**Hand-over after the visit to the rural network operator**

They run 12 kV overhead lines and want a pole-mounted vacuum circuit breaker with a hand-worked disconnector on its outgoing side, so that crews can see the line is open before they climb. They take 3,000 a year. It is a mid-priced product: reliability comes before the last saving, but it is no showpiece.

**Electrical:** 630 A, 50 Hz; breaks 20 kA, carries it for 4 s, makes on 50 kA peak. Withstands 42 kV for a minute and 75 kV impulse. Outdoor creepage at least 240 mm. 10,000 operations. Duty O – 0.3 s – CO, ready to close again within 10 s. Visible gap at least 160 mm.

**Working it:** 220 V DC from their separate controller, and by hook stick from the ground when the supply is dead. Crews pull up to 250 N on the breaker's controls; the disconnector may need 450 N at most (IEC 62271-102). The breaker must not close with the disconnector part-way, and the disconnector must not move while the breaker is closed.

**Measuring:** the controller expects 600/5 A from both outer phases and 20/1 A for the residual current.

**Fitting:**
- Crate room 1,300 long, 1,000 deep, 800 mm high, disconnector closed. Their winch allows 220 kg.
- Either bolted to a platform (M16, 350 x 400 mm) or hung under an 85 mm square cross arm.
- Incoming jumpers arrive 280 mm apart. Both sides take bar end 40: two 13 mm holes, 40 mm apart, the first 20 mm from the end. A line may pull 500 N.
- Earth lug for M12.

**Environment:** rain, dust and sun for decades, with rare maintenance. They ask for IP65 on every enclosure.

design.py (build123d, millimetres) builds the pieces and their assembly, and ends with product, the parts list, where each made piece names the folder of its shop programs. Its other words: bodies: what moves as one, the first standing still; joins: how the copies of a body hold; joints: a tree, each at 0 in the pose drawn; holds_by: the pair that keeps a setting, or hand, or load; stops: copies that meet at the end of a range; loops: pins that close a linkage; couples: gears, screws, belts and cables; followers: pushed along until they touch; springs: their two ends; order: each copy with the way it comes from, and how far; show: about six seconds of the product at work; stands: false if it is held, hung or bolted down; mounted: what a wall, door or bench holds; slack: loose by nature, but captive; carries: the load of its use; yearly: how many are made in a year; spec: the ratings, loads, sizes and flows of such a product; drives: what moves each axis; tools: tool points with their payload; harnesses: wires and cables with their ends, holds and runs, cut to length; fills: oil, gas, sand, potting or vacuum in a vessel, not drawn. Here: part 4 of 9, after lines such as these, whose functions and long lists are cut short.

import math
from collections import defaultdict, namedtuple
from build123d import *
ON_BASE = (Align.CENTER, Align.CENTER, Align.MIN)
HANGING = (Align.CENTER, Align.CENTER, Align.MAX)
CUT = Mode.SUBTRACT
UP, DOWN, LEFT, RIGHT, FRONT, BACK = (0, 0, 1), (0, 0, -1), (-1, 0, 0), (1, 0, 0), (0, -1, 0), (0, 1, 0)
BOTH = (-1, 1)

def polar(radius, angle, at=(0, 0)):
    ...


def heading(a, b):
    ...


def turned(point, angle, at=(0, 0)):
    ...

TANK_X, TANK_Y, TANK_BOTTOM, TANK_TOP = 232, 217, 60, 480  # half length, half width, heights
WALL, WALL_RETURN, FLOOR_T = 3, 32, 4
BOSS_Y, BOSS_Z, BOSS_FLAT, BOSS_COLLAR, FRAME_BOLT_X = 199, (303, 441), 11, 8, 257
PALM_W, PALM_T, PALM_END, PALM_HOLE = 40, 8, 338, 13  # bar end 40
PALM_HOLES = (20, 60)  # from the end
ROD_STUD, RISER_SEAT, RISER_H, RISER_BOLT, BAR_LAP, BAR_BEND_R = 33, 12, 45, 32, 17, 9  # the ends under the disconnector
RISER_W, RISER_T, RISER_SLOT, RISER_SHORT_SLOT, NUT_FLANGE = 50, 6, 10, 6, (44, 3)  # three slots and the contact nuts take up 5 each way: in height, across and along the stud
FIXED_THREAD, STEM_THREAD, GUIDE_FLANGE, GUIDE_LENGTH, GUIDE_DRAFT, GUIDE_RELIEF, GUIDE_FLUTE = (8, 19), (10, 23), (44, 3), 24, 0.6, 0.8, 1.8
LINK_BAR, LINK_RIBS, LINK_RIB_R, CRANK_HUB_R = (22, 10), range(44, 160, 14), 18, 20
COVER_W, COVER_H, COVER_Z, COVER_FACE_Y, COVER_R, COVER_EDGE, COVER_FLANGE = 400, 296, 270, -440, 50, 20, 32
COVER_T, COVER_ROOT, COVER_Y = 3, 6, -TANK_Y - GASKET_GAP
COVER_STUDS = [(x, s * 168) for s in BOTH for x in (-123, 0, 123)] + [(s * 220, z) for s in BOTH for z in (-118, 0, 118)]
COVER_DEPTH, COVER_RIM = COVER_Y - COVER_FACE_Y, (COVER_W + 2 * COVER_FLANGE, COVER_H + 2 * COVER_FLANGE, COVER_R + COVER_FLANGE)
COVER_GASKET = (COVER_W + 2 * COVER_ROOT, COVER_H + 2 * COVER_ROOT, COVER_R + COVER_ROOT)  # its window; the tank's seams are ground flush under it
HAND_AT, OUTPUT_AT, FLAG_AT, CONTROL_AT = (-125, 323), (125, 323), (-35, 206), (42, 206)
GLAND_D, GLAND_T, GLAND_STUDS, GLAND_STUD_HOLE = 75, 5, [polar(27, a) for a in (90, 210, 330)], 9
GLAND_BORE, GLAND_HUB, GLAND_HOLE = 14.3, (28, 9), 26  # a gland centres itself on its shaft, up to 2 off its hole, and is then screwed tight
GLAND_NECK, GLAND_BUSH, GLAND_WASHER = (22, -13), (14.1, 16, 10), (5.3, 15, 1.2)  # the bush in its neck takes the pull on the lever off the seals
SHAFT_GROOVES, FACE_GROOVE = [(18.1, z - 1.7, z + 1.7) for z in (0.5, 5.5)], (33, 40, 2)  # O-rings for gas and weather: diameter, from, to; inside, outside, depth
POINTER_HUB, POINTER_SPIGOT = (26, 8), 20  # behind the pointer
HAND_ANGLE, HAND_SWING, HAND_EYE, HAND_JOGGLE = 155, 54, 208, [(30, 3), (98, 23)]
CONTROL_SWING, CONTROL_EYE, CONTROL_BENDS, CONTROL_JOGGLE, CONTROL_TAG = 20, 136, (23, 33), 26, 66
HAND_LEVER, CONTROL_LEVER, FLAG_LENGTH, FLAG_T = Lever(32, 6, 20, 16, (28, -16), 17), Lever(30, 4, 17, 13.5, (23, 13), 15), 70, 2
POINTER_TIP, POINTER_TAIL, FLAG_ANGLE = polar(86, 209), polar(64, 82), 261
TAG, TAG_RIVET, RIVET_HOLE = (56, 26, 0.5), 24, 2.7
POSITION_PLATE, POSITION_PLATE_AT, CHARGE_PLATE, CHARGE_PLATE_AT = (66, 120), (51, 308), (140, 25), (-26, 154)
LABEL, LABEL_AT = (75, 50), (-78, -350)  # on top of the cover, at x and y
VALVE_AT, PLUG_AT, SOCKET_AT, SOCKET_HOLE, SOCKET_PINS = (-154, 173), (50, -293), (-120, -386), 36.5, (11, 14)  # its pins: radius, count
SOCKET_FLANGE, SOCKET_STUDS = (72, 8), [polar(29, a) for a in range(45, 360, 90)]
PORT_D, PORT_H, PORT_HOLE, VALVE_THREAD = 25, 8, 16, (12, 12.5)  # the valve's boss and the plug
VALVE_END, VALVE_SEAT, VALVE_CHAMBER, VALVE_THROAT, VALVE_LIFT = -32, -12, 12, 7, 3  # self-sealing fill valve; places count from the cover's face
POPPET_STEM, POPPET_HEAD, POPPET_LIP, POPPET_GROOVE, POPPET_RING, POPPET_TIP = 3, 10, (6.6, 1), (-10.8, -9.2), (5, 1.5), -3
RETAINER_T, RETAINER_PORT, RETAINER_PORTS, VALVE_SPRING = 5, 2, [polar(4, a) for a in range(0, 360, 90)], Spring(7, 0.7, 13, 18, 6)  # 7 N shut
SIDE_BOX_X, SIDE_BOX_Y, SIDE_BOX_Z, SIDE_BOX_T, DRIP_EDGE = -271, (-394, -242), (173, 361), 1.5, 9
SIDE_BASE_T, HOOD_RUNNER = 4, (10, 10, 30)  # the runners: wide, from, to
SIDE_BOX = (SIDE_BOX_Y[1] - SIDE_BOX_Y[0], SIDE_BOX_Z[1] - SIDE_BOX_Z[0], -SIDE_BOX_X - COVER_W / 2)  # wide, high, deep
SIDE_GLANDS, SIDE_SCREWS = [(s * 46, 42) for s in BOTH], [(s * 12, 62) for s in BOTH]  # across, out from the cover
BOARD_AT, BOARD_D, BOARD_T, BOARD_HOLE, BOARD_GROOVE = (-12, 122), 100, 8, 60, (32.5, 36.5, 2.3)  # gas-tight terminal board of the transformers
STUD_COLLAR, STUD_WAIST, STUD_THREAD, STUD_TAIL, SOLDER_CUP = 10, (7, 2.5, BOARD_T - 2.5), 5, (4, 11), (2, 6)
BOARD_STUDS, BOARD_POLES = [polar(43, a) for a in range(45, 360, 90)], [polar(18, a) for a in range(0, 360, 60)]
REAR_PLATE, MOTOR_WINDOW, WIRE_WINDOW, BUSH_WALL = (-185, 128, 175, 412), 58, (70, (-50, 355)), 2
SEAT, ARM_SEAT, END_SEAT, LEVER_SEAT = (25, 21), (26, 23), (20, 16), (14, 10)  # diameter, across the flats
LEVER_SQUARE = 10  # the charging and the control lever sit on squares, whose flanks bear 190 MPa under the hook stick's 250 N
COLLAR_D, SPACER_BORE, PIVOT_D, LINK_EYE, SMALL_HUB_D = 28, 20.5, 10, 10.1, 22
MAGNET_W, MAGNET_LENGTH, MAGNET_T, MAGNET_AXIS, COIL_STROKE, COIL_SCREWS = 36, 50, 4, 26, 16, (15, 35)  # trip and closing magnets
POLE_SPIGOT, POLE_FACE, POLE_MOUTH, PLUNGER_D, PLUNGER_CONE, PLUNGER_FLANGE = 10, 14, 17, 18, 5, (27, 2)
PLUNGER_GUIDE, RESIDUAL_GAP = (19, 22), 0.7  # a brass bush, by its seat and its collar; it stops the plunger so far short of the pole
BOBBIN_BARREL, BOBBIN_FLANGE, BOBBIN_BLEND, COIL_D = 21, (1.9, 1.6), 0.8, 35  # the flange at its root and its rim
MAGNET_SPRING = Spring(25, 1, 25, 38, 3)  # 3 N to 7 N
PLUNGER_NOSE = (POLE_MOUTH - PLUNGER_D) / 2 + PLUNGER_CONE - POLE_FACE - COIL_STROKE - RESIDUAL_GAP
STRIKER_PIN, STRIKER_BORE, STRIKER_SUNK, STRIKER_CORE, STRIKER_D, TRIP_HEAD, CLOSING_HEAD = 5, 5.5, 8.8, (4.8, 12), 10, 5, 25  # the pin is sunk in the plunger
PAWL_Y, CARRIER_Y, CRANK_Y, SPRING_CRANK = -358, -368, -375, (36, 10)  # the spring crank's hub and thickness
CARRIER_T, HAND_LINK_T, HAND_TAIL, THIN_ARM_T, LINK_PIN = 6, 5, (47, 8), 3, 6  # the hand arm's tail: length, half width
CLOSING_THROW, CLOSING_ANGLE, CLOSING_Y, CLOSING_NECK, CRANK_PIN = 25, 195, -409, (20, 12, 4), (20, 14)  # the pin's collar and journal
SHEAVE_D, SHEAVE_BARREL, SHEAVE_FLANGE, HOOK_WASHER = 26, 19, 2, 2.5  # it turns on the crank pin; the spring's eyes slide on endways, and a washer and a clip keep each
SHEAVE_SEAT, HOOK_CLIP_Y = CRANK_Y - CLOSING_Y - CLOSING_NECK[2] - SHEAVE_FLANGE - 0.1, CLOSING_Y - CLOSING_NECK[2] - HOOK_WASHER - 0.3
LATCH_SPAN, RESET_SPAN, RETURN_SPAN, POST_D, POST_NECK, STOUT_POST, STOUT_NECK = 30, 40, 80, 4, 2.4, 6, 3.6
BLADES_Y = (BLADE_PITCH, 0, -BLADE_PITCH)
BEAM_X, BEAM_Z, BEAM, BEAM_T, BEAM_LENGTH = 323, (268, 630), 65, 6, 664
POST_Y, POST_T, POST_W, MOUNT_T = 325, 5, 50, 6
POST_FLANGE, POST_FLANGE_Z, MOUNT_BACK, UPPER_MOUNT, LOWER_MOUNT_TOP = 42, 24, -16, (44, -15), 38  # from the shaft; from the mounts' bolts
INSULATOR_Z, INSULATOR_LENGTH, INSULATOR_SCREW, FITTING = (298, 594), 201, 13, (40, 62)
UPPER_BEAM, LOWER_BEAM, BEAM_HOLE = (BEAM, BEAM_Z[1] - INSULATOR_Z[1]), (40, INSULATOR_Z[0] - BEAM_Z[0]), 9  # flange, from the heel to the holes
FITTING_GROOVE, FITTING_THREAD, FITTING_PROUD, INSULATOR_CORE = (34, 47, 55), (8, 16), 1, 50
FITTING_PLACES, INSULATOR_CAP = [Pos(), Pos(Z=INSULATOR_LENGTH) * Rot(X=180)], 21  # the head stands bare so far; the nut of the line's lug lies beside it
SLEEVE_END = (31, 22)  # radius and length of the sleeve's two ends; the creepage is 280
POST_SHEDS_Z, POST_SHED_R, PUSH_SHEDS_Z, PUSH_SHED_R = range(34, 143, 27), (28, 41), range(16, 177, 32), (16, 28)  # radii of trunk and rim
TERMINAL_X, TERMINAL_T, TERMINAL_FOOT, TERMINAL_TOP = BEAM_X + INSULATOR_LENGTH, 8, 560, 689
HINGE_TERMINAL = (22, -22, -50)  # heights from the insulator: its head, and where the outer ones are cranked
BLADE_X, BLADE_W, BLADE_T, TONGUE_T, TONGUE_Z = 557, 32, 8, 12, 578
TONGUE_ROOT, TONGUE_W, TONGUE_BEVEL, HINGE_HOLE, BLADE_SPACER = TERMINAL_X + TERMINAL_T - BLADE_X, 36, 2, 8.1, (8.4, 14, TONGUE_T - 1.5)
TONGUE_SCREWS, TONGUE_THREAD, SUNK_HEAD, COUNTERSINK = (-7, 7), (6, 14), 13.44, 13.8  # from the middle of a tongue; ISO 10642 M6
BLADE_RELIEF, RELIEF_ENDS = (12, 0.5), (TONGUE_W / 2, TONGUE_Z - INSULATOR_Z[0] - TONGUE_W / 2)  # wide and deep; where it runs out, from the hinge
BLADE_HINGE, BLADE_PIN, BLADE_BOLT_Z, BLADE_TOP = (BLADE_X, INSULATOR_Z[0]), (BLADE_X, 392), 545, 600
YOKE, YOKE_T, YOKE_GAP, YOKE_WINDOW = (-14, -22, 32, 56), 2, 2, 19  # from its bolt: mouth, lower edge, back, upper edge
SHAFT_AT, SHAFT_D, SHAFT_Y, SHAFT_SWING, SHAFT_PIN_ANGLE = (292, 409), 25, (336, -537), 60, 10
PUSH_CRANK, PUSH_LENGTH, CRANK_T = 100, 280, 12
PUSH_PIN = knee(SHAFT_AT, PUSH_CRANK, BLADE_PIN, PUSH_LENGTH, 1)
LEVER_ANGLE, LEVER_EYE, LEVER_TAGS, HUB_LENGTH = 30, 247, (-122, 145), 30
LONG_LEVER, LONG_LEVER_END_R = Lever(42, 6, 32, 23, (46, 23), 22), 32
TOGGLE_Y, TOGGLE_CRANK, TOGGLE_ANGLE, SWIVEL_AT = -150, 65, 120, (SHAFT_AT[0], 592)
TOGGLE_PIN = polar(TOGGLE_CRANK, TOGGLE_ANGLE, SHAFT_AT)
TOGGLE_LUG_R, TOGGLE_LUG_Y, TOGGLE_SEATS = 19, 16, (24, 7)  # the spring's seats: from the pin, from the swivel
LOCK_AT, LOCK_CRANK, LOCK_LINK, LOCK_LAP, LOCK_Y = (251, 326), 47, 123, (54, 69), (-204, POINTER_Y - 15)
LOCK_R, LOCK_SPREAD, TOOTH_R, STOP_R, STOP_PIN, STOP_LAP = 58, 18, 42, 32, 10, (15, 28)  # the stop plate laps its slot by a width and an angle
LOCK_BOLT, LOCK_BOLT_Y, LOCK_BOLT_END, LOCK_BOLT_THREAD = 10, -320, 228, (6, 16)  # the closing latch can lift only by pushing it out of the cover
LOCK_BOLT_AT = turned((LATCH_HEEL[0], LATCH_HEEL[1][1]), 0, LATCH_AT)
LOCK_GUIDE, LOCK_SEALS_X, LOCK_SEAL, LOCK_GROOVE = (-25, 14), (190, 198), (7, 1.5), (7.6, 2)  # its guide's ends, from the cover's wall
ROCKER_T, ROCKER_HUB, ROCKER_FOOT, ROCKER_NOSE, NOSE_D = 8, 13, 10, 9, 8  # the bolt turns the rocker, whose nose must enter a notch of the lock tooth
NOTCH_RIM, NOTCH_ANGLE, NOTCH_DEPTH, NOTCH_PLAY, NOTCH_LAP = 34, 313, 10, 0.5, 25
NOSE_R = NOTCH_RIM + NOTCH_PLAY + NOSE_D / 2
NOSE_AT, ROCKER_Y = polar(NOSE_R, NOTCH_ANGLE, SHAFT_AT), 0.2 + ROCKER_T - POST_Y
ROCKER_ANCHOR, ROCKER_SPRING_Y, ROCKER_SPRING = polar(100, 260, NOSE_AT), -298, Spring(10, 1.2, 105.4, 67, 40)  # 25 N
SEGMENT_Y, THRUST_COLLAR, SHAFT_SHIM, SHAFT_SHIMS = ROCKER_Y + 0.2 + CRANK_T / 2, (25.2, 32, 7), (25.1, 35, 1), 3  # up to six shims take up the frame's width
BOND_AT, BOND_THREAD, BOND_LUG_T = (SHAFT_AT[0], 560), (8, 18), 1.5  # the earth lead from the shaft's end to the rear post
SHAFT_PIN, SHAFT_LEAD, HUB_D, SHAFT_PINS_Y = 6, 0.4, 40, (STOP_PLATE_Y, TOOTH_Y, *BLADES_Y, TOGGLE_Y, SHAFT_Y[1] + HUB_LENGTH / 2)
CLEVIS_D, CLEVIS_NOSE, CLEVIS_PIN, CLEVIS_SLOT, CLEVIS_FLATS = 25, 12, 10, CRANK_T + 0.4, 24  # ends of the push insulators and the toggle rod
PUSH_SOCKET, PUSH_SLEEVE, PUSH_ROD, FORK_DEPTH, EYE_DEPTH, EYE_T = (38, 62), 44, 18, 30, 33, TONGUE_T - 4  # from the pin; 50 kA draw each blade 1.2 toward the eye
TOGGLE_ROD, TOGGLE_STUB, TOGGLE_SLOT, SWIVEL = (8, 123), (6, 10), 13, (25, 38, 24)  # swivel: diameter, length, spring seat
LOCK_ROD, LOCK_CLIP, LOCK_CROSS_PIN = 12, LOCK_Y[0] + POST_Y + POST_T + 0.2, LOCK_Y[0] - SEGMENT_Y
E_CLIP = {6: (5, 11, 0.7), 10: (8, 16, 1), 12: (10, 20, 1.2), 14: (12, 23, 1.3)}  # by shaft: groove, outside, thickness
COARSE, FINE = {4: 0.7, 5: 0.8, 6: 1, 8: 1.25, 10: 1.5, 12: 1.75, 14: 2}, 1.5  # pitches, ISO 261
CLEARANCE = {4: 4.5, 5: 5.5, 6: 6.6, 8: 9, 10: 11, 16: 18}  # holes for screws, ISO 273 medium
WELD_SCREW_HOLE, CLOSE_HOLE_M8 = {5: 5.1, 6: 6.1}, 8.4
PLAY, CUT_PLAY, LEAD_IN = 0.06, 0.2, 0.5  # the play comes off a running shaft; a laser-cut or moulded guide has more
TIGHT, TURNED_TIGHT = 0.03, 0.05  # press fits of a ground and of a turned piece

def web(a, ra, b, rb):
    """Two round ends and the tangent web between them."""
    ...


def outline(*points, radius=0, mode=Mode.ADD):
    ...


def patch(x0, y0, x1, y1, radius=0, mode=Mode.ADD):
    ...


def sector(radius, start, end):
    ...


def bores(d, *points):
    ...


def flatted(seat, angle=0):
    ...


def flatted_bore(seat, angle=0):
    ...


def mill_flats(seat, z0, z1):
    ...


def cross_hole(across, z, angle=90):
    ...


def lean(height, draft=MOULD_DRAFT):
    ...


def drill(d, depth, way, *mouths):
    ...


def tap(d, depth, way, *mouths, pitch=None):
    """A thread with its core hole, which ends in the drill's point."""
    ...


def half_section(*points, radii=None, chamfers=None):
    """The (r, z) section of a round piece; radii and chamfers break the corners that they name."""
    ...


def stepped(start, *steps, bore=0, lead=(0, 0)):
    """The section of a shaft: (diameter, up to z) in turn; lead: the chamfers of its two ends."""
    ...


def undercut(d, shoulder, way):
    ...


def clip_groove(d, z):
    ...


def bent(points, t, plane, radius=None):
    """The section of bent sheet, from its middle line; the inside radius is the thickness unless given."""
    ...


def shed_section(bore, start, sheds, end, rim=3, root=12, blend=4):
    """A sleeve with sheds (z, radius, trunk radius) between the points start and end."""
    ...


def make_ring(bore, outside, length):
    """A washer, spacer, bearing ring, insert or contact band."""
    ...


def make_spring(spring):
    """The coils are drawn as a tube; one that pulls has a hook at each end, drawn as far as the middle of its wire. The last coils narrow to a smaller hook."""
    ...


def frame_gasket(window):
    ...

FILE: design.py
def make_spring_crank():
    hub, t = SPRING_CRANK
    with BuildPart() as crank:
        with BuildSketch():
            web((0, 0), hub / 2, (CLOSING_THROW, 0), 13)
            flatted_bore(END_SEAT)
            bores(CRANK_PIN[1], (CLOSING_THROW, 0))
        extrude(amount=t)
        cross_hole(hub, t / 2)
    return crank.part


def make_crank_pin():
    (collar, d), clip = CRANK_PIN, CRANK_Y - HOOK_CLIP_Y
    with BuildPart() as pin:
        revolve(stepped(0, (d - PLAY, SPRING_CRANK[1]), (collar, SHEAVE_SEAT), (d - PLAY, clip + 4), lead=(LEAD_IN, LEAD_IN)), Axis.Z)
        clip_groove(d, clip)
    return pin.part


def make_spring_sheave():
    bore, half = CRANK_PIN[1], CLOSING_NECK[2]
    with BuildPart() as sheave:
        revolve(stepped(-half - SHEAVE_FLANGE, (SHEAVE_D, -half), (SHEAVE_BARREL, half), bore=bore, lead=(0, LEAD_IN)), Axis.Z)
    return sheave.part


# Trip and closing magnets; they strike along z, from the face of the frame, whose back lies toward +x
def make_magnet_frame():
    t = MAGNET_T / 2
    back, rear = MAGNET_AXIS - t, t - MAGNET_LENGTH
    with BuildPart() as frame:
        extrude(bent([(-MAGNET_W / 2, -t), (back, -t), (back, rear), (-MAGNET_W / 2, rear)], MAGNET_T, Plane.XZ), MAGNET_W / 2, both=True)
        drill(POLE_SPIGOT, MAGNET_T, DOWN, (0, 0, 0))
        drill(PLUNGER_GUIDE[0], MAGNET_T, UP, (0, 0, -MAGNET_LENGTH))
        drill(4, MAGNET_T, LEFT, *[(MAGNET_AXIS, 0, -z) for z in COIL_SCREWS])
    return frame.part


def make_magnet_pole():
    """Its hollow cone keeps up the pull over the long stroke."""
    with BuildPart() as pole:
        revolve(stepped(-POLE_FACE, (PLUNGER_D - PLAY, -MAGNET_T), (POLE_SPIGOT + TURNED_TIGHT, 0), bore=STRIKER_BORE, lead=(0, LEAD_IN)), Axis.Z)
        with Locations((0, 0, -POLE_FACE)):
            Cone(POLE_MOUTH / 2, 0, POLE_MOUTH / 2, align=ON_BASE, mode=CUT)
    return pole.part


def make_magnet_plunger():
    (flange, t), seat = PLUNGER_FLANGE, -MAGNET_LENGTH - MAGNET_SPRING.fitted
    with BuildPart() as plunger:
        revolve(stepped(seat - t, (flange, seat), (PLUNGER_D - PLAY, PLUNGER_NOSE), lead=(LEAD_IN, PLUNGER_CONE)), Axis.Z)
        for hole in (STRIKER_CORE, (STRIKER_PIN, STRIKER_SUNK)):
            drill(*hole, DOWN, (0, 0, PLUNGER_NOSE))
    return plunger.part


def make_plunger_guide():
    seat, collar = PLUNGER_GUIDE
    with BuildPart() as guide:
        revolve(stepped(COIL_STROKE - MAGNET_SPRING.fitted, (collar, 0), (seat + TURNED_TIGHT, MAGNET_T), bore=PLUNGER_D + TURNED_TIGHT), Axis.Z)
    return guide.part


def make_trip_striker():
    """The return spring draws it back against the pole."""
    return make_ring(STRIKER_PIN, STRIKER_D, TRIP_HEAD)


def make_closing_striker():
    return make_ring(STRIKER_PIN, STRIKER_D, CLOSING_HEAD)


def bobbin_ends(inset=0):
    return MAGNET_T + CUT_PLAY - MAGNET_LENGTH + inset, -MAGNET_T - inset


def make_magnet_bobbin():
    """Its bore widens from the middle, where the two core pins meet."""
    (rear, face), roots, rims = (bobbin_ends(inset) for inset in (0, *BOBBIN_FLANGE))
    waist, rim, barrel = (PLUNGER_D + CUT_PLAY) / 2, MAGNET_W / 2, [(BOBBIN_BARREL / 2, z) for z in roots]
    mouth = waist + lean((face - rear) / 2, GUIDE_DRAFT)
    with BuildPart() as bobbin:
        revolve(half_section((mouth, rear), (rim, rear), (rim, rims[0]), *barrel, (rim, rims[1]), (rim, face), (mouth, face), (waist, (rear + face) / 2),
                             radii=dict.fromkeys(barrel, BOBBIN_BLEND)), Axis.Z)
    return bobbin.part


def make_magnet_winding():
    barrel = [(BOBBIN_BARREL / 2, z) for z in bobbin_ends(BOBBIN_FLANGE[0])]
    with BuildPart() as winding:
        revolve(half_section(*barrel, *[(COIL_D / 2, z) for _, z in reversed(barrel)], radii=dict.fromkeys(barrel, BOBBIN_BLEND)), Axis.Z)
    return winding.part


def make_magnet_spring():
    return make_spring(MAGNET_SPRING)


# Mechanism cover and controls; the cover's z runs from its flange toward the viewer
def on_cover(at):
    return at[0], at[1] - COVER_Z


def cover_form(less):
    """The cover as a solid, less so much all over."""
    with BuildPart(mode=Mode.PRIVATE) as pan:
        with BuildSketch(Plane.XY.offset(-less)):
            RectangleRounded(*COVER_RIM)
        extrude(amount=COVER_T)
        with BuildSketch(Plane.XY.offset(-less)):
            RectangleRounded(COVER_W - 2 * less, COVER_H - 2 * less, COVER_R - less)
        extrude(amount=COVER_DEPTH)
        fillet(pan.faces().filter_by(Plane.XY).sort_by(Axis.Z)[1].inner_wires()[0].edges(), COVER_ROOT + less)
        fillet(pan.edges().group_by(Axis.Z)[-1], COVER_EDGE - less)
    return pan.part


def cover_holes():
    """Diameter, mouth on the outside, way in."""
    glands = [on_cover(at) for at in (HAND_AT, OUTPUT_AT, FLAG_AT, CONTROL_AT)]
    in_face = [(GLAND_HOLE, at) for at in glands] + [(WELD_SCREW_HOLE[5], turned(stud, 0, at)) for at in glands for stud in GLAND_STUDS] + [(PORT_HOLE, on_cover(VALVE_AT))]
    board = (SIDE_BOX_Z[0] + BOARD_AT[1] - COVER_Z, COVER_Y - sum(SIDE_BOX_Y) / 2 + BOARD_AT[0])
    in_side = [(BOARD_HOLE, board)] + [(WELD_SCREW_HOLE[6], turned(stud, 0, board)) for stud in BOARD_STUDS]
    socket = (SOCKET_AT[0], COVER_Y - SOCKET_AT[1])
    in_floor = [(SOCKET_HOLE, socket)] + [(WELD_SCREW_HOLE[5], turned(stud, 0, socket)) for stud in SOCKET_STUDS]
    return [*[(CLEARANCE[8], (*at, COVER_T), DOWN) for at in COVER_STUDS], *[(d, (*at, COVER_DEPTH), DOWN) for d, at in in_face], *[(d, (-COVER_W / 2, *at), RIGHT) for d, at in in_side],
            (PORT_HOLE, (COVER_W / 2, LOCK_BOLT_AT[1] - COVER_Z, COVER_Y - LOCK_BOLT_Y), LEFT),
            (PORT_HOLE, (PLUG_AT[0], COVER_H / 2, COVER_Y - PLUG_AT[1]), FRONT), *[(d, (x, -COVER_H / 2, z), BACK) for d, (x, z) in in_floor]]


def make_cover():
    with BuildPart() as cover:
        add(cover_form(0))
        add(cover_form(COVER_T), mode=CUT)
        for d, mouth, way in cover_holes():
            drill(d, COVER_T, way, mouth)
    return cover.part


def make_cover_gasket():
    return frame_gasket(COVER_GASKET)


def make_valve_boss():
    """The gas hose screws into its mouth; behind the throat lie a 90 degree seat and the poppet's chamber."""
    (d, depth), chamber, throat = VALVE_THREAD, VALVE_CHAMBER / 2, VALVE_THROAT / 2
    with BuildPart() as boss:
        revolve(stepped(VALVE_END, (PORT_HOLE - 0.1, 0), (PORT_D, PORT_H), bore=VALVE_THROAT, lead=(LEAD_IN, LEAD_IN)), Axis.Z)
        revolve(half_section((throat, VALVE_END), (chamber, VALVE_END), (chamber, VALVE_SEAT), (throat, VALVE_SEAT + chamber - throat)), Axis.Z, mode=CUT)
        tap(d, depth, DOWN, (0, 0, PORT_H), pitch=FINE)
    return boss.part


def make_valve_poppet():
    """The hose's nipple lifts it by its tip; the rim of its head limits the squeeze of the O-ring."""
    shoulder, back = (VALVE_END + RETAINER_T + z for z in (VALVE_LIFT, VALVE_SPRING.fitted))
    with BuildPart() as poppet:
        revolve(stepped(VALVE_END, (POPPET_STEM - PLAY, shoulder), (POPPET_RING[0], back), (POPPET_HEAD, POPPET_GROOVE[0]), (POPPET_RING[0], POPPET_GROOVE[1]),
                        (POPPET_LIP[0], POPPET_GROOVE[1] + POPPET_LIP[1]), (POPPET_STEM, POPPET_TIP), lead=(LEAD_IN, LEAD_IN)), Axis.Z)
        rim = poppet.edges().filter_by(GeomType.CIRCLE).group_by(SortBy.RADIUS)[-1].sort_by(Axis.Z)[-1]
        chamfer(rim, POPPET_GROOVE[0] - VALVE_SEAT - (VALVE_CHAMBER - POPPET_HEAD) / 2)
    return poppet.part


def make_valve_retainer():
    with BuildPart() as retainer:
        revolve(stepped(0, (VALVE_CHAMBER + TURNED_TIGHT, RETAINER_T), bore=POPPET_STEM, lead=(0, LEAD_IN)), Axis.Z)
        with Locations(*RETAINER_PORTS):
            Hole(RETAINER_PORT / 2)
    return retainer.part


def make_valve_spring():
    return make_spring(VALVE_SPRING)


def make_cover_plug():
    spigot, head = (PORT_HOLE - 0.1) / 2, PORT_D / 2
    with BuildPart() as plug:
        revolve(half_section((0, -3), (spigot, -3), (spigot, 0), (head, 0), (head, PORT_H), (0, PORT_H), radii={(head, PORT_H): 6}), Axis.Z)
    return plug.part

def make_shaft_gland():
    """Two O-rings seal on the shaft, one on the cover."""
    bore, neck, rim, hub, (_, end), (_, top) = GLAND_BORE / 2, GLAND_NECK[0] / 2, GLAND_D / 2, GLAND_HUB[0] / 2, GLAND_NECK, GLAND_HUB
    with BuildPart() as gland:
        revolve(half_section((bore, end), (neck, end), (neck, 0), (rim, 0), (rim, GLAND_T), (hub, GLAND_T), (hub, top), (bore, top),
                             radii={(rim, GLAND_T): 1.5}, chamfers={(neck, end): 0.5, (hub, top): 0.5}), Axis.Z)
        seat, floor = GLAND_BUSH[1] / 2, end + GLAND_BUSH[2]
        revolve(half_section((0, end), (seat, end), (seat, floor), (bore, floor + seat - bore), (0, floor + seat - bore)), Axis.Z, mode=CUT)
        for d, start, stop in SHAFT_GROOVES:
            revolve(stepped(start, (d, stop)), Axis.Z, mode=CUT)
        revolve(stepped(0, FACE_GROOVE[1:], bore=FACE_GROOVE[0]), Axis.Z, mode=CUT)
        with Locations(*GLAND_STUDS):
            Hole(GLAND_STUD_HOLE / 2)
    return gland.part


def make_lock_guide():
    with BuildPart() as guide:
        revolve(stepped(LOCK_GUIDE[0], (PORT_HOLE - 0.1, 0), (PORT_D, LOCK_GUIDE[1]), bore=LOCK_BOLT, lead=(LEAD_IN, LEAD_IN)), Axis.Z)
        chamfer(guide.edges().filter_by(GeomType.CIRCLE).group_by(Axis.Z)[-1].sort_by(SortBy.RADIUS)[0], 1)
    return guide.part


def lock_grooves():
    return [(LOCK_GROOVE[0], *(x - LOCK_BOLT_AT[0] + s * LOCK_GROOVE[1] / 2 for s in BOTH)) for x in LOCK_SEALS_X]


def make_lock_bolt():
    """From the heel of the closing latch; the screw in its end is set to the rocker."""
    length = LOCK_BOLT_END - LOCK_BOLT_AT[0]
    with BuildPart() as bolt:
        revolve(stepped(0, (LOCK_BOLT - PLAY, length), lead=(LEAD_IN, LEAD_IN)), Axis.Z)
        for root, start, end in lock_grooves():
            revolve(stepped(start, (LOCK_BOLT, end), bore=root), Axis.Z, mode=CUT)
        tap(*LOCK_BOLT_THREAD, DOWN, (0, 0, length))
    return bolt.part


def hook_end(size, eye, way):
    """The eye, and a slanted mouth in the upper edge, that take the hook stick; way is the side of the lever's end."""
    before, edge = size.notch
    bores(size.eye, (way * eye, 0))
    with Locations((way * (eye - before - 0.85 * size.mouth), edge)):
        SlotCenterToCenter(2.1 * size.mouth, size.mouth, rotation=-way * math.copysign(35, edge), mode=CUT)


def make_charging_lever():
    """Along +x; the edge toward -y is the upper one."""
    ((x0, z0), (x1, z1)), (wide, t, _, end, *_) = HAND_JOGGLE, HAND_LEVER
    with BuildPart() as lever:
        extrude(bent([(-wide, z0), (x0, z0), (x1, z1), (HAND_EYE + wide, z1)], t, Plane.XZ, 2.5 * t), wide, both=True)
        with BuildSketch():
            patch(-end, -wide / 2, HAND_EYE + end, wide / 2, radius=10)
            Rectangle(LEVER_SQUARE, LEVER_SQUARE, mode=CUT)
            hook_end(HAND_LEVER, HAND_EYE, 1)
        extrude(amount=z1 + t, mode=Mode.INTERSECT)
        with Locations(joggle_face()), Locations(*[(s * TAG_RIVET, 0) for s in BOTH]):
            Hole(RIVET_HOLE / 2)
    return lever.part


def joggle_face():
    a, b = HAND_JOGGLE
    return Location(((a[0] + b[0]) / 2, 0, (a[1] + b[1]) / 2), (0, -heading(a, b), 0)) * Pos(Z=HAND_LEVER.t / 2)


def make_control_lever():
    wide, t, _, end, *_ = CONTROL_LEVER
    half = [(CONTROL_BENDS[0], t / 2), (CONTROL_BENDS[1], CONTROL_JOGGLE + t / 2), (CONTROL_EYE + wide, CONTROL_JOGGLE + t / 2)]
    with BuildPart() as lever:
        extrude(bent([(-x, z) for x, z in reversed(half)] + half, t, Plane.XZ, 1.5 * t), wide, both=True)
        with BuildSketch():
            RectangleRounded(2 * (CONTROL_EYE + end), wide, 4)
            Rectangle(LEVER_SQUARE, LEVER_SQUARE, mode=CUT)
            for s in BOTH:
                bores(RIVET_HOLE, *[(s * CONTROL_TAG + k * TAG_RIVET, 0) for k in BOTH])
                hook_end(CONTROL_LEVER, CONTROL_EYE, s)
        extrude(amount=CONTROL_JOGGLE + 2 * t, mode=Mode.INTERSECT)
    return lever.part


def make_position_pointer():
    with BuildPart() as pointer:
        with BuildSketch():
            web((0, 0), 17, POINTER_TIP, 1.5)
            web((0, 0), 17, POINTER_TAIL, 6.5)
            bores(POINTER_SPIGOT + CUT_PLAY)
            bores(LINK_PIN, POINTER_TAIL)
        extrude(amount=THIN_ARM_T)
    return pointer.part


def make_pointer_hub():
    """Welded into the pointer; its broached flats drive the interlock with up to 24 N m, and bear 90."""
    with BuildPart() as hub:
        revolve(stepped(-POINTER_HUB[1], (POINTER_HUB[0], 0), (POINTER_SPIGOT, THIN_ARM_T)), Axis.Z)
        extrude(flatted(LEVER_SEAT), POINTER_HUB[1], both=True, mode=CUT)
    return hub.part


def make_charge_pointer():
    with BuildPart() as pointer:
        with BuildSketch():
            web((0, 0), 13, (FLAG_LENGTH, 0), 1.5)
            flatted_bore(LEVER_SEAT)
        extrude(amount=FLAG_T)
    return pointer.part


def make_tag():
    with BuildPart() as tag:
        with BuildSketch():
            RectangleRounded(*TAG[:2], 1.5)
            bores(RIVET_HOLE, *[(s * TAG_RIVET, 0) for s in BOTH])
        extrude(amount=TAG[2])
    return tag.part


def sign_plate(width, height):
    with BuildPart() as plate:
        with BuildSketch():
            RectangleRounded(width, height, 1.5)
        extrude(amount=TAG[2])
    return plate.part


def make_position_plate():
    return sign_plate(*POSITION_PLATE)


def make_charge_plate():
    return sign_plate(*CHARGE_PLATE)


def make_cover_label():
    return sign_plate(*LABEL)


def make_side_box_base():
    """x runs across, y up, z out from the cover; the hood is pushed up against its floor."""
    (wide, high, deep), t = SIDE_BOX, SIDE_BASE_T / 2
    with BuildPart() as base:
        extrude(bent([(high - SIDE_BASE_T, t), (SIDE_BOX_T + t, t), (SIDE_BOX_T + t, deep - 3 * SIDE_BOX_T)], SIDE_BASE_T, Plane.YZ), wide / 2 - 2 * SIDE_BOX_T, both=True)
        drill(20.3, 10, BACK, *[(x, 0, z) for x, z in SIDE_GLANDS])  # gland hole M20
        drill(4, 10, BACK, *[(x, 0, z) for x, z in SIDE_SCREWS])
        drill(BOARD_D + 4, SIDE_BASE_T, UP, (*BOARD_AT, 0))
    return base.part


def make_terminal_board():
    inner, outer, deep = BOARD_GROOVE
    with BuildPart() as board:
        revolve(half_section((0, 0), (inner, 0), (inner, deep), (outer, deep), (outer, 0), (BOARD_D / 2, 0), (BOARD_D / 2 - 0.3, BOARD_T), (0, BOARD_T)), Axis.Z)
        with Locations(*BOARD_STUDS):
            Hole(CLEARANCE[6] / 2)
        with Locations(*BOARD_POLES):
            add(make_terminal_stud(), mode=CUT)
    return board.part


def make_terminal_stud():
    """Its waist and its knurled collars key it in the resin; the wire is soldered into the cup in its tail."""
    with BuildPart() as stud:
        revolve(stepped(-STUD_TAIL[1], (STUD_TAIL[0], -1), (STUD_COLLAR, STUD_WAIST[1]), STUD_WAIST[::2], (STUD_COLLAR, BOARD_T + 1), (STUD_THREAD, BOARD_T + 13), lead=(0, 0.6)), Axis.Z)
        undercut(STUD_THREAD, BOARD_T + 1, 1)
        drill(*SOLDER_CUP, UP, (0, 0, -STUD_TAIL[1]))
    return stud.part


def make_side_box_hood():
    (wide, high, deep), (runner, start, end), t = SIDE_BOX, HOOD_RUNNER, SIDE_BOX_T / 2
    with BuildPart() as hood:
        extrude(bent([(t - wide / 2, 0), (t - wide / 2, deep - t), (wide / 2 - t, deep - t), (wide / 2 - t, 0)], SIDE_BOX_T, Plane.XZ.offset(-4 * t)), high - WALL - 4 * t, dir=BACK)
        extrude(bent([(20, deep - t), (t, deep - t), (t, deep - 16)], SIDE_BOX_T, Plane.YZ), 22, both=True)  # lip for the screws
        with BuildSketch(Plane.XY.offset(start)):  # runners under the floor
            patch(-wide / 2, 0, wide / 2, high / 2, radius=4 * t)
            patch(2 * t - wide / 2, 2 * t, wide / 2 - 2 * t, high, radius=2 * t, mode=CUT)
            patch(runner - wide / 2, 0, wide / 2 - runner, high, mode=CUT)
        extrude(amount=end - start)
        drill(CLEARANCE[4], SIDE_BOX_T, BACK, *[(x, 0, z) for x, z in SIDE_SCREWS])
    return hood.part


def make_side_box_roof():
    """Seal-welded to the cover over its whole width; the hood is pushed up behind its three drip edges."""
    (wide, _, deep), t = SIDE_BOX, SIDE_BOX_T / 2
    edge, nose = wide / 2 + 3 * t, -deep - 5 * t
    with BuildPart() as roof:
        extrude(bent([(-edge, -DRIP_EDGE), (-edge, t), (edge, t), (edge, -DRIP_EDGE)], SIDE_BOX_T, Plane.YZ), deep, dir=LEFT)
        extrude(bent([(0, t), (nose, t), (nose, -DRIP_EDGE)], SIDE_BOX_T, Plane.XZ), wide / 2 - SIDE_BOX_T, both=True)
    return roof.part


# Disconnector
def beam_holes(drop):
    return [(0, y + s * INSULATOR_SCREW, -drop) for y in BLADES_Y for s in BOTH]


def beam(flange, drop):
    """Its heel is the origin, the web hangs from it."""
    with BuildPart() as angle:
        with BuildSketch(Plane.XZ):
            outline((0, 0), (-flange, 0), (-flange, -BEAM_T), (-BEAM_T, -BEAM_T), (-BEAM_T, -BEAM), (0, -BEAM))
        extrude(amount=BEAM_LENGTH / 2, both=True)
        drill(BEAM_HOLE, BEAM_T, LEFT, *beam_holes(drop))
    return angle.part


def make_upper_beam():
    return beam(*UPPER_BEAM)


def make_lower_beam():
    return beam(*LOWER_BEAM)


def from_shaft(at):
    return at[0] - SHAFT_AT[0], at[1] - SHAFT_AT[1]


def end_post(way):
    """About the shaft, from its inner face; its flange points along way * z, toward the other post."""
    low, high, x = BEAM_Z[0] + BEAM_T - SHAFT_AT[1], BEAM_Z[1] - BEAM_T - SHAFT_AT[1], POST_W / 2
    extrude(bent([(x, -way * POST_T / 2), (POST_T / 2 - x, -way * POST_T / 2), (POST_T / 2 - x, way * POST_FLANGE)], POST_T, Plane.XZ.offset(-POST_FLANGE_Z)), high - POST_FLANGE_Z, dir=BACK)
    with BuildSketch(mode=Mode.PRIVATE) as leg:
        outline((-x, low), (x, low), (x, POST_FLANGE_Z), (2 * POST_T - x, POST_FLANGE_Z), (2 * POST_T - x, POST_FLANGE_Z - POST_T), (-x, POST_FLANGE_Z - POST_T))
        bores(SHAFT_D + 2 * BUSH_WALL)
    extrude(leg.sketch, -way * POST_T)


def make_front_post():
    with BuildPart() as post:
        end_post(-1)
        with BuildSketch():  # ear for the interlock rod
            web(from_shaft(LOCK_AT), 14, (0, from_shaft(LOCK_AT)[1]), 20)
            bores(LOCK_ROD + CUT_PLAY, from_shaft(LOCK_AT))
        extrude(amount=POST_T)
        drill(STOUT_POST, POST_T, UP, (*from_shaft(ROCKER_ANCHOR), 0))
    return post.part


def make_rear_post():
    with BuildPart() as post:
        end_post(1)
        drill(STOP_PIN, POST_T, DOWN, (0, -STOP_R, 0))
        drill(BOND_THREAD[0], POST_T, DOWN, (*from_shaft(BOND_AT), 0))
    return post.part


def make_upper_mount():
    """About its bolt."""
    top, corner = BEAM_Z[1] - BEAM_T - BOSS_Z[1], 8
    with BuildPart() as mount:
        with BuildSketch():
            outline((MOUNT_BACK, UPPER_MOUNT[1]), UPPER_MOUNT, (UPPER_MOUNT[0], top), (MOUNT_BACK + corner, top), (MOUNT_BACK, top - corner))
            bores(CLEARANCE[10])
        extrude(amount=MOUNT_T / 2, both=True)
    return mount.part


def make_lower_mount():
    with BuildPart() as mount:
        with BuildSketch():
            patch(MOUNT_BACK, BEAM_Z[0] + BEAM_T - BOSS_Z[0], BEAM_X - BEAM_T - FRAME_BOLT_X, LOWER_MOUNT_TOP)
            bores(CLEARANCE[10])
            bores(LOCK_ROD + CUT_PLAY, (LOCK_AT[0] - FRAME_BOLT_X, LOCK_AT[1] - BOSS_Z[0]))
        extrude(amount=MOUNT_T / 2, both=True)
    return mount.part


def make_insulator_core():
    with BuildPart() as core:
        revolve(stepped(FITTING_PROUD, (INSULATOR_CORE, INSULATOR_LENGTH - INSULATOR_CAP)), Axis.Z)
        with Locations(*FITTING_PLACES):
            add(fitting_blank(), mode=CUT)
    return core.part


def fitting_blank():
    """The groove keys it in the resin against pull, a knurl against turning; the round end eases the field."""
    (d, length), (root, start, end) = FITTING, FITTING_GROOVE
    with BuildPart() as blank:
        Cylinder(d / 2, length, align=ON_BASE)
        fillet(blank.edges().sort_by(Axis.Z)[-1], 3)
        revolve(stepped(start, (d, end), bore=root), Axis.Z, mode=CUT)
    return blank.part


def make_insulator_fitting():
    with BuildPart() as fitting:
        add(fitting_blank())
        tap(*FITTING_THREAD, UP, *[(s * INSULATOR_SCREW, 0, 0) for s in BOTH])
    return fitting.part


def make_insulator_sheds():
    length, (trunk, rim), (neck, end) = INSULATOR_LENGTH - FITTING_PROUD - INSULATOR_CAP, POST_SHED_R, SLEEVE_END
    with BuildPart() as sleeve:
        revolve(shed_section(INSULATOR_CORE, [(neck, 0), (neck, end)], [(z, rim, trunk) for z in POST_SHEDS_Z], [(neck, length - end), (neck, length), (INSULATOR_CORE / 2, length)]), Axis.Z)
    return sleeve.part


def tongue_holes(way, *mouths):
    """Sunk in the back of a terminal: its tongue is screwed on, so that no heat softens either."""
    with Locations(*[Plane(mouth, z_dir=-Vector(way)) for mouth in mouths]):
        CounterSinkHole(CLEARANCE[TONGUE_THREAD[0]] / 2, COUNTERSINK / 2, TERMINAL_T, 90)


def make_line_terminal():
    """Bar end 40, about the insulator's axis; the line's 500 N on its upper hole give 150 MPa at its screws."""
    top = TERMINAL_TOP - INSULATOR_Z[1]
    with BuildPart() as terminal:
        with BuildSketch():
            patch(-PALM_W / 2, TERMINAL_FOOT - INSULATOR_Z[1], PALM_W / 2, top, radius=2)
            bores(PALM_HOLE, *[(0, top - z) for z in PALM_HOLES])
            bores(CLOSE_HOLE_M8, *[(s * INSULATOR_SCREW, 0) for s in BOTH])
        extrude(amount=TERMINAL_T)
        tongue_holes(UP, *[(0, TONGUE_Z - INSULATOR_Z[1] + z, 0) for z in TONGUE_SCREWS])
    return terminal.part


def make_hinge_terminal(phase=1):
    """About the insulator's axis; its foot lies on the riser of its bushing."""
    bolt, w, t = RISER_BOLTS[phase] - Vector(TERMINAL_X, BLADES_Y[phase], INSULATOR_Z[0]), PALM_W / 2, TERMINAL_T / 2
    head, *crank = HINGE_TERMINAL
    with BuildPart() as terminal:
        extrude(bent([(t, head), (t, bolt.Z + t), (bolt.X - BAR_LAP, bolt.Z + t)], TERMINAL_T, Plane.XZ, BAR_BEND_R), 3 * w, both=True)
        with BuildSketch(Plane.YZ):
            edge = [(0, head), *(zip((0, bolt.Y), crank) if BLADES_Y[phase] else ()), (bolt.Y, bolt.Z)]
            outline(*[(y - w, z) for y, z in edge], *[(y + w, z) for y, z in reversed(edge)])
        extrude(amount=INSULATOR_LENGTH, both=True, mode=Mode.INTERSECT)
        drill(CLOSE_HOLE_M8, TERMINAL_T, RIGHT, *[(0, s * INSULATOR_SCREW, 0) for s in BOTH])
        tongue_holes(RIGHT, *[(0, 0, z) for z in TONGUE_SCREWS])
        with BuildSketch(Plane(bolt, x_dir=BACK, z_dir=UP)):
            SlotCenterToCenter(RISER_SLOT, PALM_HOLE)
        extrude(amount=TERMINAL_T, mode=CUT)
    return terminal.part


def make_rear_hinge_terminal():
    return make_hinge_terminal(0)


def make_front_hinge_terminal():
    return make_hinge_terminal(2)


def make_contact_tongue():
    """About the blades' middle line; the bevels lead the blades on."""
    with BuildPart() as tongue:
        with BuildSketch():
            patch(TONGUE_ROOT, -TONGUE_W / 2, BLADE_W / 2, TONGUE_W / 2)
        extrude(amount=TONGUE_T / 2, both=True)
        chamfer(tongue.edges().filter_by(Axis.Y).group_by(Axis.X)[-1], TONGUE_BEVEL)
        tap(*TONGUE_THREAD, RIGHT, *[(TONGUE_ROOT, z, 0) for z in TONGUE_SCREWS])
    return tongue.part


def make_hinge_tongue():
    with BuildPart() as tongue:
        add(make_contact_tongue())
        Hole(HINGE_HOLE / 2)
    return tongue.part


def blade_blank():
    with BuildPart() as blank:
        with BuildSketch() as flat:
            patch(-BLADE_W / 2, 0, BLADE_W / 2, BLADE_TOP - BLADE_HINGE[1])
            fillet(flat.vertices().group_by(Axis.Y)[-1], 4)
            Circle(BLADE_W / 2)
            bores(HINGE_HOLE, (0, 0), (0, BLADE_BOLT_Z - BLADE_HINGE[1]))
            bores(CLEVIS_PIN, (0, BLADE_PIN[1] - BLADE_HINGE[1]))
        extrude(amount=BLADE_T / 2, both=True)
    return blank.part


def make_blade():
    """A relief at each end of its inner face leaves two lands on each tongue, which share the current."""
    with BuildPart() as blade:
        add(blade_blank())
        with BuildSketch(Plane.XY.offset(BLADE_T / 2)):
            for s, end in zip(BOTH, RELIEF_ENDS):
                web((0, end), BLADE_RELIEF[0] / 2, (0, end + 2 * s * TONGUE_W), BLADE_RELIEF[0] / 2)
        extrude(amount=-BLADE_RELIEF[1], mode=CUT)
    return blade.part


def make_blade_spacer():
    """It keeps the open blades apart; the tongue is thicker, and takes the spring's whole force."""
    return make_ring(*BLADE_SPACER)


def make_blade_yoke():
    """Steel round the tips, about its bolt, whose head clamps it to the front blade. Its rear leg stands clear, and the spring passes through it on to the rear blade."""
    (mouth, low, back, high), side = YOKE, (TONGUE_T + YOKE_T) / 2 + BLADE_T
    with BuildPart() as yoke:
        extrude(bent([(mouth, -side - YOKE_GAP), (back, -side - YOKE_GAP), (back, side), (mouth, side)], YOKE_T, Plane.XZ.offset(-low)), high - low, dir=BACK)
        fillet(yoke.edges().filter_by(Axis.Z).group_by(Axis.X)[0], 5)
        drill(BLADE_SPACER[0], 2 * side, UP, (0, 0, 0))
        drill(YOKE_WINDOW, 2 * side, DOWN, (0, 0, 0))
    return yoke.part


def make_disconnector_shaft():
    """From its rear end; all cross pins lie along x."""
    with BuildPart() as shaft:
        Cylinder((SHAFT_D - PLAY) / 2, SHAFT_Y[0] - SHAFT_Y[1], align=ON_BASE)
        chamfer(shaft.edges().filter_by(GeomType.CIRCLE), SHAFT_LEAD)
        drill(SHAFT_PIN, SHAFT_D, RIGHT, *[(-SHAFT_D / 2, 0, SHAFT_Y[0] - y) for y in SHAFT_PINS_Y])
        tap(*BOND_THREAD, UP, (0, 0, 0))
    return shaft.part


def pinned(flat):
    """A plate on the disconnector's shaft, as it stands."""
    extrude(flat, CRANK_T / 2, both=True)
    Hole(SHAFT_D / 2)
    drill(SHAFT_PIN, 70, (*polar(1, SHAFT_PIN_ANGLE), 0), (*polar(-35, SHAFT_PIN_ANGLE), 0))


def shaft_crank(pin):
    with BuildPart() as crank:
        with BuildSketch(mode=Mode.PRIVATE) as flat:
            web((0, 0), CRANK_HUB_R, from_shaft(pin), 11)
            bores(CLEVIS_PIN, from_shaft(pin))
        pinned(flat.sketch)
    return crank.part


def make_push_crank():
    return shaft_crank(PUSH_PIN)


def make_toggle_crank():
    return shaft_crank(TOGGLE_PIN)


def make_lock_tooth():
    """Only with the blades fully open or closed can the lock segment swing in beside it, and the rocker's nose enter one of its notches."""
    lock = from_shaft(LOCK_AT)
    way = heading((0, 0), lock)
    with BuildSketch(mode=Mode.PRIVATE) as rim:
        sector(NOTCH_RIM, NOTCH_ANGLE - NOTCH_LAP, NOTCH_ANGLE + SHAFT_SWING + NOTCH_LAP)
    with BuildPart() as tooth:
        with BuildSketch(mode=Mode.PRIVATE) as flat:
            sector(TOOTH_R, way, way + SHAFT_SWING)
            Circle(HUB_D / 2)
            add(rim.sketch)
            bores(2 * LOCK_R + 1, lock, turned(lock, SHAFT_SWING))
            with PolarLocations(NOSE_R, 2, NOTCH_ANGLE, 2 * SHAFT_SWING):
                SlotCenterToCenter(2 * NOTCH_DEPTH, NOSE_D + 2 * NOTCH_PLAY, mode=CUT)
        pinned(flat.sketch)
    return tooth.part


def make_stop_plate():
    with BuildPart() as plate:
        with BuildSketch(mode=Mode.PRIVATE) as flat:
            sector(STOP_R + STOP_LAP[0], 270 - STOP_LAP[1], 270 + SHAFT_SWING + STOP_LAP[1])
            Circle(HUB_D / 2)
            with BuildLine(mode=Mode.PRIVATE):
                slot = CenterArc((0, 0), STOP_R, 270, SHAFT_SWING)
            SlotArc(slot, STOP_PIN + CUT_PLAY, mode=CUT)
        pinned(flat.sketch)
    return plate.part


def make_lever_hub():
    with BuildPart() as hub:
        add(make_ring(SHAFT_D, HUB_D, HUB_LENGTH))
        chamfer(hub.edges().group_by(Axis.Z)[0], 1)
        drill(SHAFT_PIN, HUB_D, RIGHT, (-HUB_D / 2, 0, HUB_LENGTH / 2))
    return hub.part


def make_disconnector_lever():
    with BuildPart() as lever:
        with BuildSketch():
            SlotOverall(2 * (LEVER_EYE + LONG_LEVER.end), 2 * LONG_LEVER_END_R)
            Rectangle(3 * LEVER_EYE, LONG_LEVER.wide, mode=Mode.INTERSECT)
            for s in BOTH:
                hook_end(LONG_LEVER, LEVER_EYE, s)
            bores(RIVET_HOLE, *[(x + s * TAG_RIVET, 0) for x in LEVER_TAGS for s in BOTH])
        extrude(amount=LONG_LEVER.t)
    return lever.part


def make_push_core():
    with BuildPart() as core:
        Cylinder(PUSH_ROD / 2, PUSH_LENGTH - 2 * PUSH_SOCKET[0], align=ON_BASE)
    return core.part


def make_push_sheds():
    """It laps both fittings."""
    length, lap, socket, core = PUSH_LENGTH - 2 * PUSH_SLEEVE, PUSH_SOCKET[1] - PUSH_SLEEVE, CLEVIS_D / 2, PUSH_ROD / 2
    inside = [(socket, length), (socket, length - lap), (core, length - lap), (core, lap), (socket, lap)]
    trunk, rim = PUSH_SHED_R
    with BuildPart() as sleeve:
        revolve(shed_section(CLEVIS_D, [(trunk, 0)], [(z, rim, trunk) for z in PUSH_SHEDS_Z], [(trunk, length), *inside], rim=4, root=20), Axis.Z)
    return sleeve.part


def clevis_end(length):
    """Along z from its pin, which lies along y."""
    revolve(stepped(-CLEVIS_NOSE, (CLEVIS_D, length), lead=(4, 0)), Axis.Z)
    drill(CLEVIS_PIN, CLEVIS_D, BACK, (0, -CLEVIS_D / 2, 0))


def fork_jaws(depth):
    Box(CLEVIS_D, CLEVIS_SLOT, 2 * depth, mode=CUT)
    mill_flats((CLEVIS_D, CLEVIS_FLATS), -CLEVIS_NOSE, CLEVIS_NOSE)


def push_fitting():
    """Its socket is crimped on the core."""
    clevis_end(PUSH_SOCKET[1])
    drill(PUSH_ROD, PUSH_SOCKET[1] - PUSH_SOCKET[0], DOWN, (0, 0, PUSH_SOCKET[1]))


def make_push_eye():
    with BuildPart() as eye:
        push_fitting()
        mill_flats((CLEVIS_D, EYE_T), -CLEVIS_NOSE, EYE_DEPTH)
    return eye.part


def make_push_fork():
    with BuildPart() as fork:
        push_fitting()
        fork_jaws(FORK_DEPTH)
    return fork.part


def make_toggle_fork():
    with BuildPart() as fork:
        clevis_end(TOGGLE_SEATS[0])
        fork_jaws(TOGGLE_SLOT)
        drill(TOGGLE_STUB[0], TOGGLE_SEATS[0], UP, (0, 0, 0))
    return fork.part


def make_toggle_rod():
    """From the shoulder that seats on the fork."""
    (d, length), (thread, stub) = TOGGLE_ROD, TOGGLE_STUB
    with BuildPart() as rod:
        revolve(stepped(-stub, (thread, 0), (d - PLAY, length), lead=(0.8, 0.8)), Axis.Z)
        undercut(thread, 0, -1)
    return rod.part


def make_toggle_swivel():
    d, length, seat = SWIVEL
    with BuildPart() as swivel:
        Cylinder(d / 2 - PLAY, length, rotation=(90, 0, 0))
        chamfer(swivel.edges().filter_by(GeomType.CIRCLE), 0.5)
        with Locations((0, 0, -TOGGLE_SEATS[1])):
            Box(d, seat, d, align=HANGING, mode=CUT)
        Hole(TOGGLE_ROD[0] / 2)
    return swivel.part


def make_toggle_lug():
    with BuildPart() as lug:
        with BuildSketch():
            Circle(TOGGLE_LUG_R)
            patch(-TOGGLE_LUG_R, 0, TOGGLE_LUG_R, BEAM_Z[1] - BEAM_T - SWIVEL_AT[1])
            bores(SWIVEL[0])
        extrude(amount=MOUNT_T / 2, both=True)
    return lug.part


def make_interlock_rod():
    with BuildPart() as rod:
        revolve(stepped(0, (LOCK_ROD, LOCK_Y[0] - LOCK_Y[1]), lead=(1, 0)), Axis.Z)
        clip_groove(LOCK_ROD, LOCK_CLIP)
        drill(POST_D, LOCK_ROD, BACK, (0, -LOCK_ROD / 2, LOCK_CROSS_PIN))
    return rod.part


def make_lock_segment():
    with BuildPart() as segment:
        with BuildSketch():
            Circle(LOCK_R)
            outline((0, 8), (0, -8), polar(70, -LOCK_SPREAD), polar(70, LOCK_SPREAD), mode=Mode.INTERSECT)
            Circle(SMALL_HUB_D / 2)
            bores(LOCK_ROD)
        extrude(amount=CRANK_T / 2, both=True)
        cross_hole(SMALL_HUB_D, 0)
    return segment.part


def make_lock_rocker():
    """Loose on the interlock rod, as it stands."""
    nose, foot = (NOSE_AT[0] - LOCK_AT[0], NOSE_AT[1] - LOCK_AT[1]), (0, LOCK_BOLT_AT[1] - LOCK_AT[1])
    with BuildPart() as rocker:
        with BuildSketch():
            web((0, 0), ROCKER_HUB, nose, ROCKER_NOSE)
            web((0, 0), ROCKER_HUB, foot, ROCKER_FOOT - 2)
            with Locations(foot):
                Circle(ROCKER_FOOT)
            bores(LOCK_ROD + 0.1)
            bores(NOSE_D, nose)
        extrude(amount=ROCKER_T)
    return rocker.part


def make_thrust_collar():
    return make_ring(*THRUST_COLLAR)


def make_interlock_crank():
    with BuildPart() as crank:
        with BuildSketch():
            web((0, 0), 10, (LOCK_CRANK, 0), 8)
            bores(LOCK_ROD)
            bores(LINK_PIN, (LOCK_CRANK, 0))
        extrude(amount=THIN_ARM_T)
    return crank.part


def make_interlock_link():
    """Two of these are lapped and screwed together."""
    with BuildPart() as link:
        with BuildSketch():
            web((0, 0), 9, (LOCK_LAP[1], 0), 9)
            bores(LINK_PIN)
            bores(CLEARANCE[5], *[(x, 0) for x in LOCK_LAP])
        extrude(amount=THIN_ARM_T)
    return link.part


# Where every copy stands, what it moves with, and how it is put in
PLACES, BODIES, JOINS, SPRINGS, TIES = defaultdict(list), defaultdict(list), [], [], {}


def fit(piece, *places, body="frame"):
    names = [f"{piece}-{len(PLACES[piece]) + k + 1}" for k in range(len(places))]
    PLACES[piece] += places
    BODIES[body] += names
    return names


def join(how, these, those):
    JOINS.extend([a, b, how] for a, b in zip(these, those * len(these)))
    return these


def front(at, y, angle=0):
    return Location((at[0], y, at[1]), (90, 0, 0)) * Rot(Z=angle)


def along(point, way, x_dir=None):
    return Location(Plane(point, x_dir=x_dir, z_dir=way))


def behind(at, y):
    return along((at[0], y, at[1]), BACK)


def aimed(a, b, y):
    return Location((a[0], y, a[1]), (0, 90 - heading(a, b), 0))


def spot(at, y):
    return [at[0], y, at[1]]


def way_of(place, local=UP):
    return list((place * Pos(local)).position - place.position)


def place_of(name):
    piece, _, number = name.rpartition("-")
    return PLACES[piece][int(number) - 1]


def put(names, way=None, travel=30, **more):
    return [{"put": names, **({"from": list(way), "travel": travel} if way else {}), **more}]


def put_along(names, travel=30, local=UP):
    """Each copy comes along an axis of its own; those that come the same way share a step."""
    ways = defaultdict(list)
    for name in names:
        ways[tuple(round(v, 6) + 0 for v in way_of(place_of(name), local))].append(name)
    return [step for way, some in ways.items() for step in put(some, way, travel)]


def group(name, steps, way=None, travel=30, **more):
    return [{"group": name, "steps": steps}] + put(["@" + name], way, travel, **more)


def clevis(d, grip, at, y, body, *way_in):
    """A pin whose head bears at y, and its clip."""
    pin, clip = fit(f"Clevis pin {d}x{grip}", front(at, y), body=body), fit(f"E-clip {E_CLIP[d][0]}", front(at, y - grip), body=body)
    return (put(pin, path=[[0, grip + 3, 0], *way_in]) if way_in else put(pin, BACK, grip + 3)) + put_along(clip, 15, LEFT)


def cross_pin(length, hub, z, body):
    pin = fit(f"Spring pin {POST_D}x{length}", place_of(hub[0]) * Location((0, -length / 2, z), (-90, 0, 0)), body=body)
    return join("press", pin, hub)


def post(length, at, y, on, body="frame", d=POST_D, how="press", kind="Pin"):
    return join(how, fit(f"{kind} {d}x{length}", front(at, y), body=body), on)


def stop_pin(length, at, y, on, d=POST_D):
    return post(length, at, y, on, d=d, kind="Grooved pin")


def anchor_pin(length, at, y, way, on, body="frame", d=POST_D, how="press"):
    """Its neck lies at y, its free end points that way."""
    return join(how, fit(f"Anchor pin {d}x{length}", along(spot(at, y), way), body=body), on)


def hooked(piece, size, anchor, hook, y, neck, body, anchor_body="frame", roll=0):
    """A spring that pulls; its hooks lie round the necks of two posts, of which the anchor's is given."""
    spring = fit(piece, aimed(anchor, hook, y) * Pos(Z=-(neck + size.wire) / 2) * Rot(Z=roll), body=anchor_body)
    SPRINGS.append({"copy": spring[0], "from": [anchor_body, spot(anchor, y)], "to": [body, spot(hook, y)]})
    return spring


def tie_mount(name, on, at, way, run, bundle=6.5):
    """Welded on; it holds a bundle of that diameter."""
    mount = fit("Tie mount", along(at, way, run))
    TIES[name] = {"tie": mount[0], "at": list(Vector(at) + Vector(way) * (6 + bundle / 2)), "along": run}
    return join("weld", mount, on)


# Tank
SIDES = [along((s * TANK_X, 0, TANK_BOTTOM), (s, 0, 0), (0, s, 0)) for s in BOTH]
floor = fit("Tank floor", Pos(Z=TANK_BOTTOM))
sides = join("weld", fit("Tank side", *SIDES), floor)
front_wall = join("weld", fit("Tank front", front((0, TANK_BOTTOM), WALL - TANK_Y)), floor)
back_wall = join("weld", fit("Tank back", front((0, TANK_BOTTOM), TANK_Y)), floor)
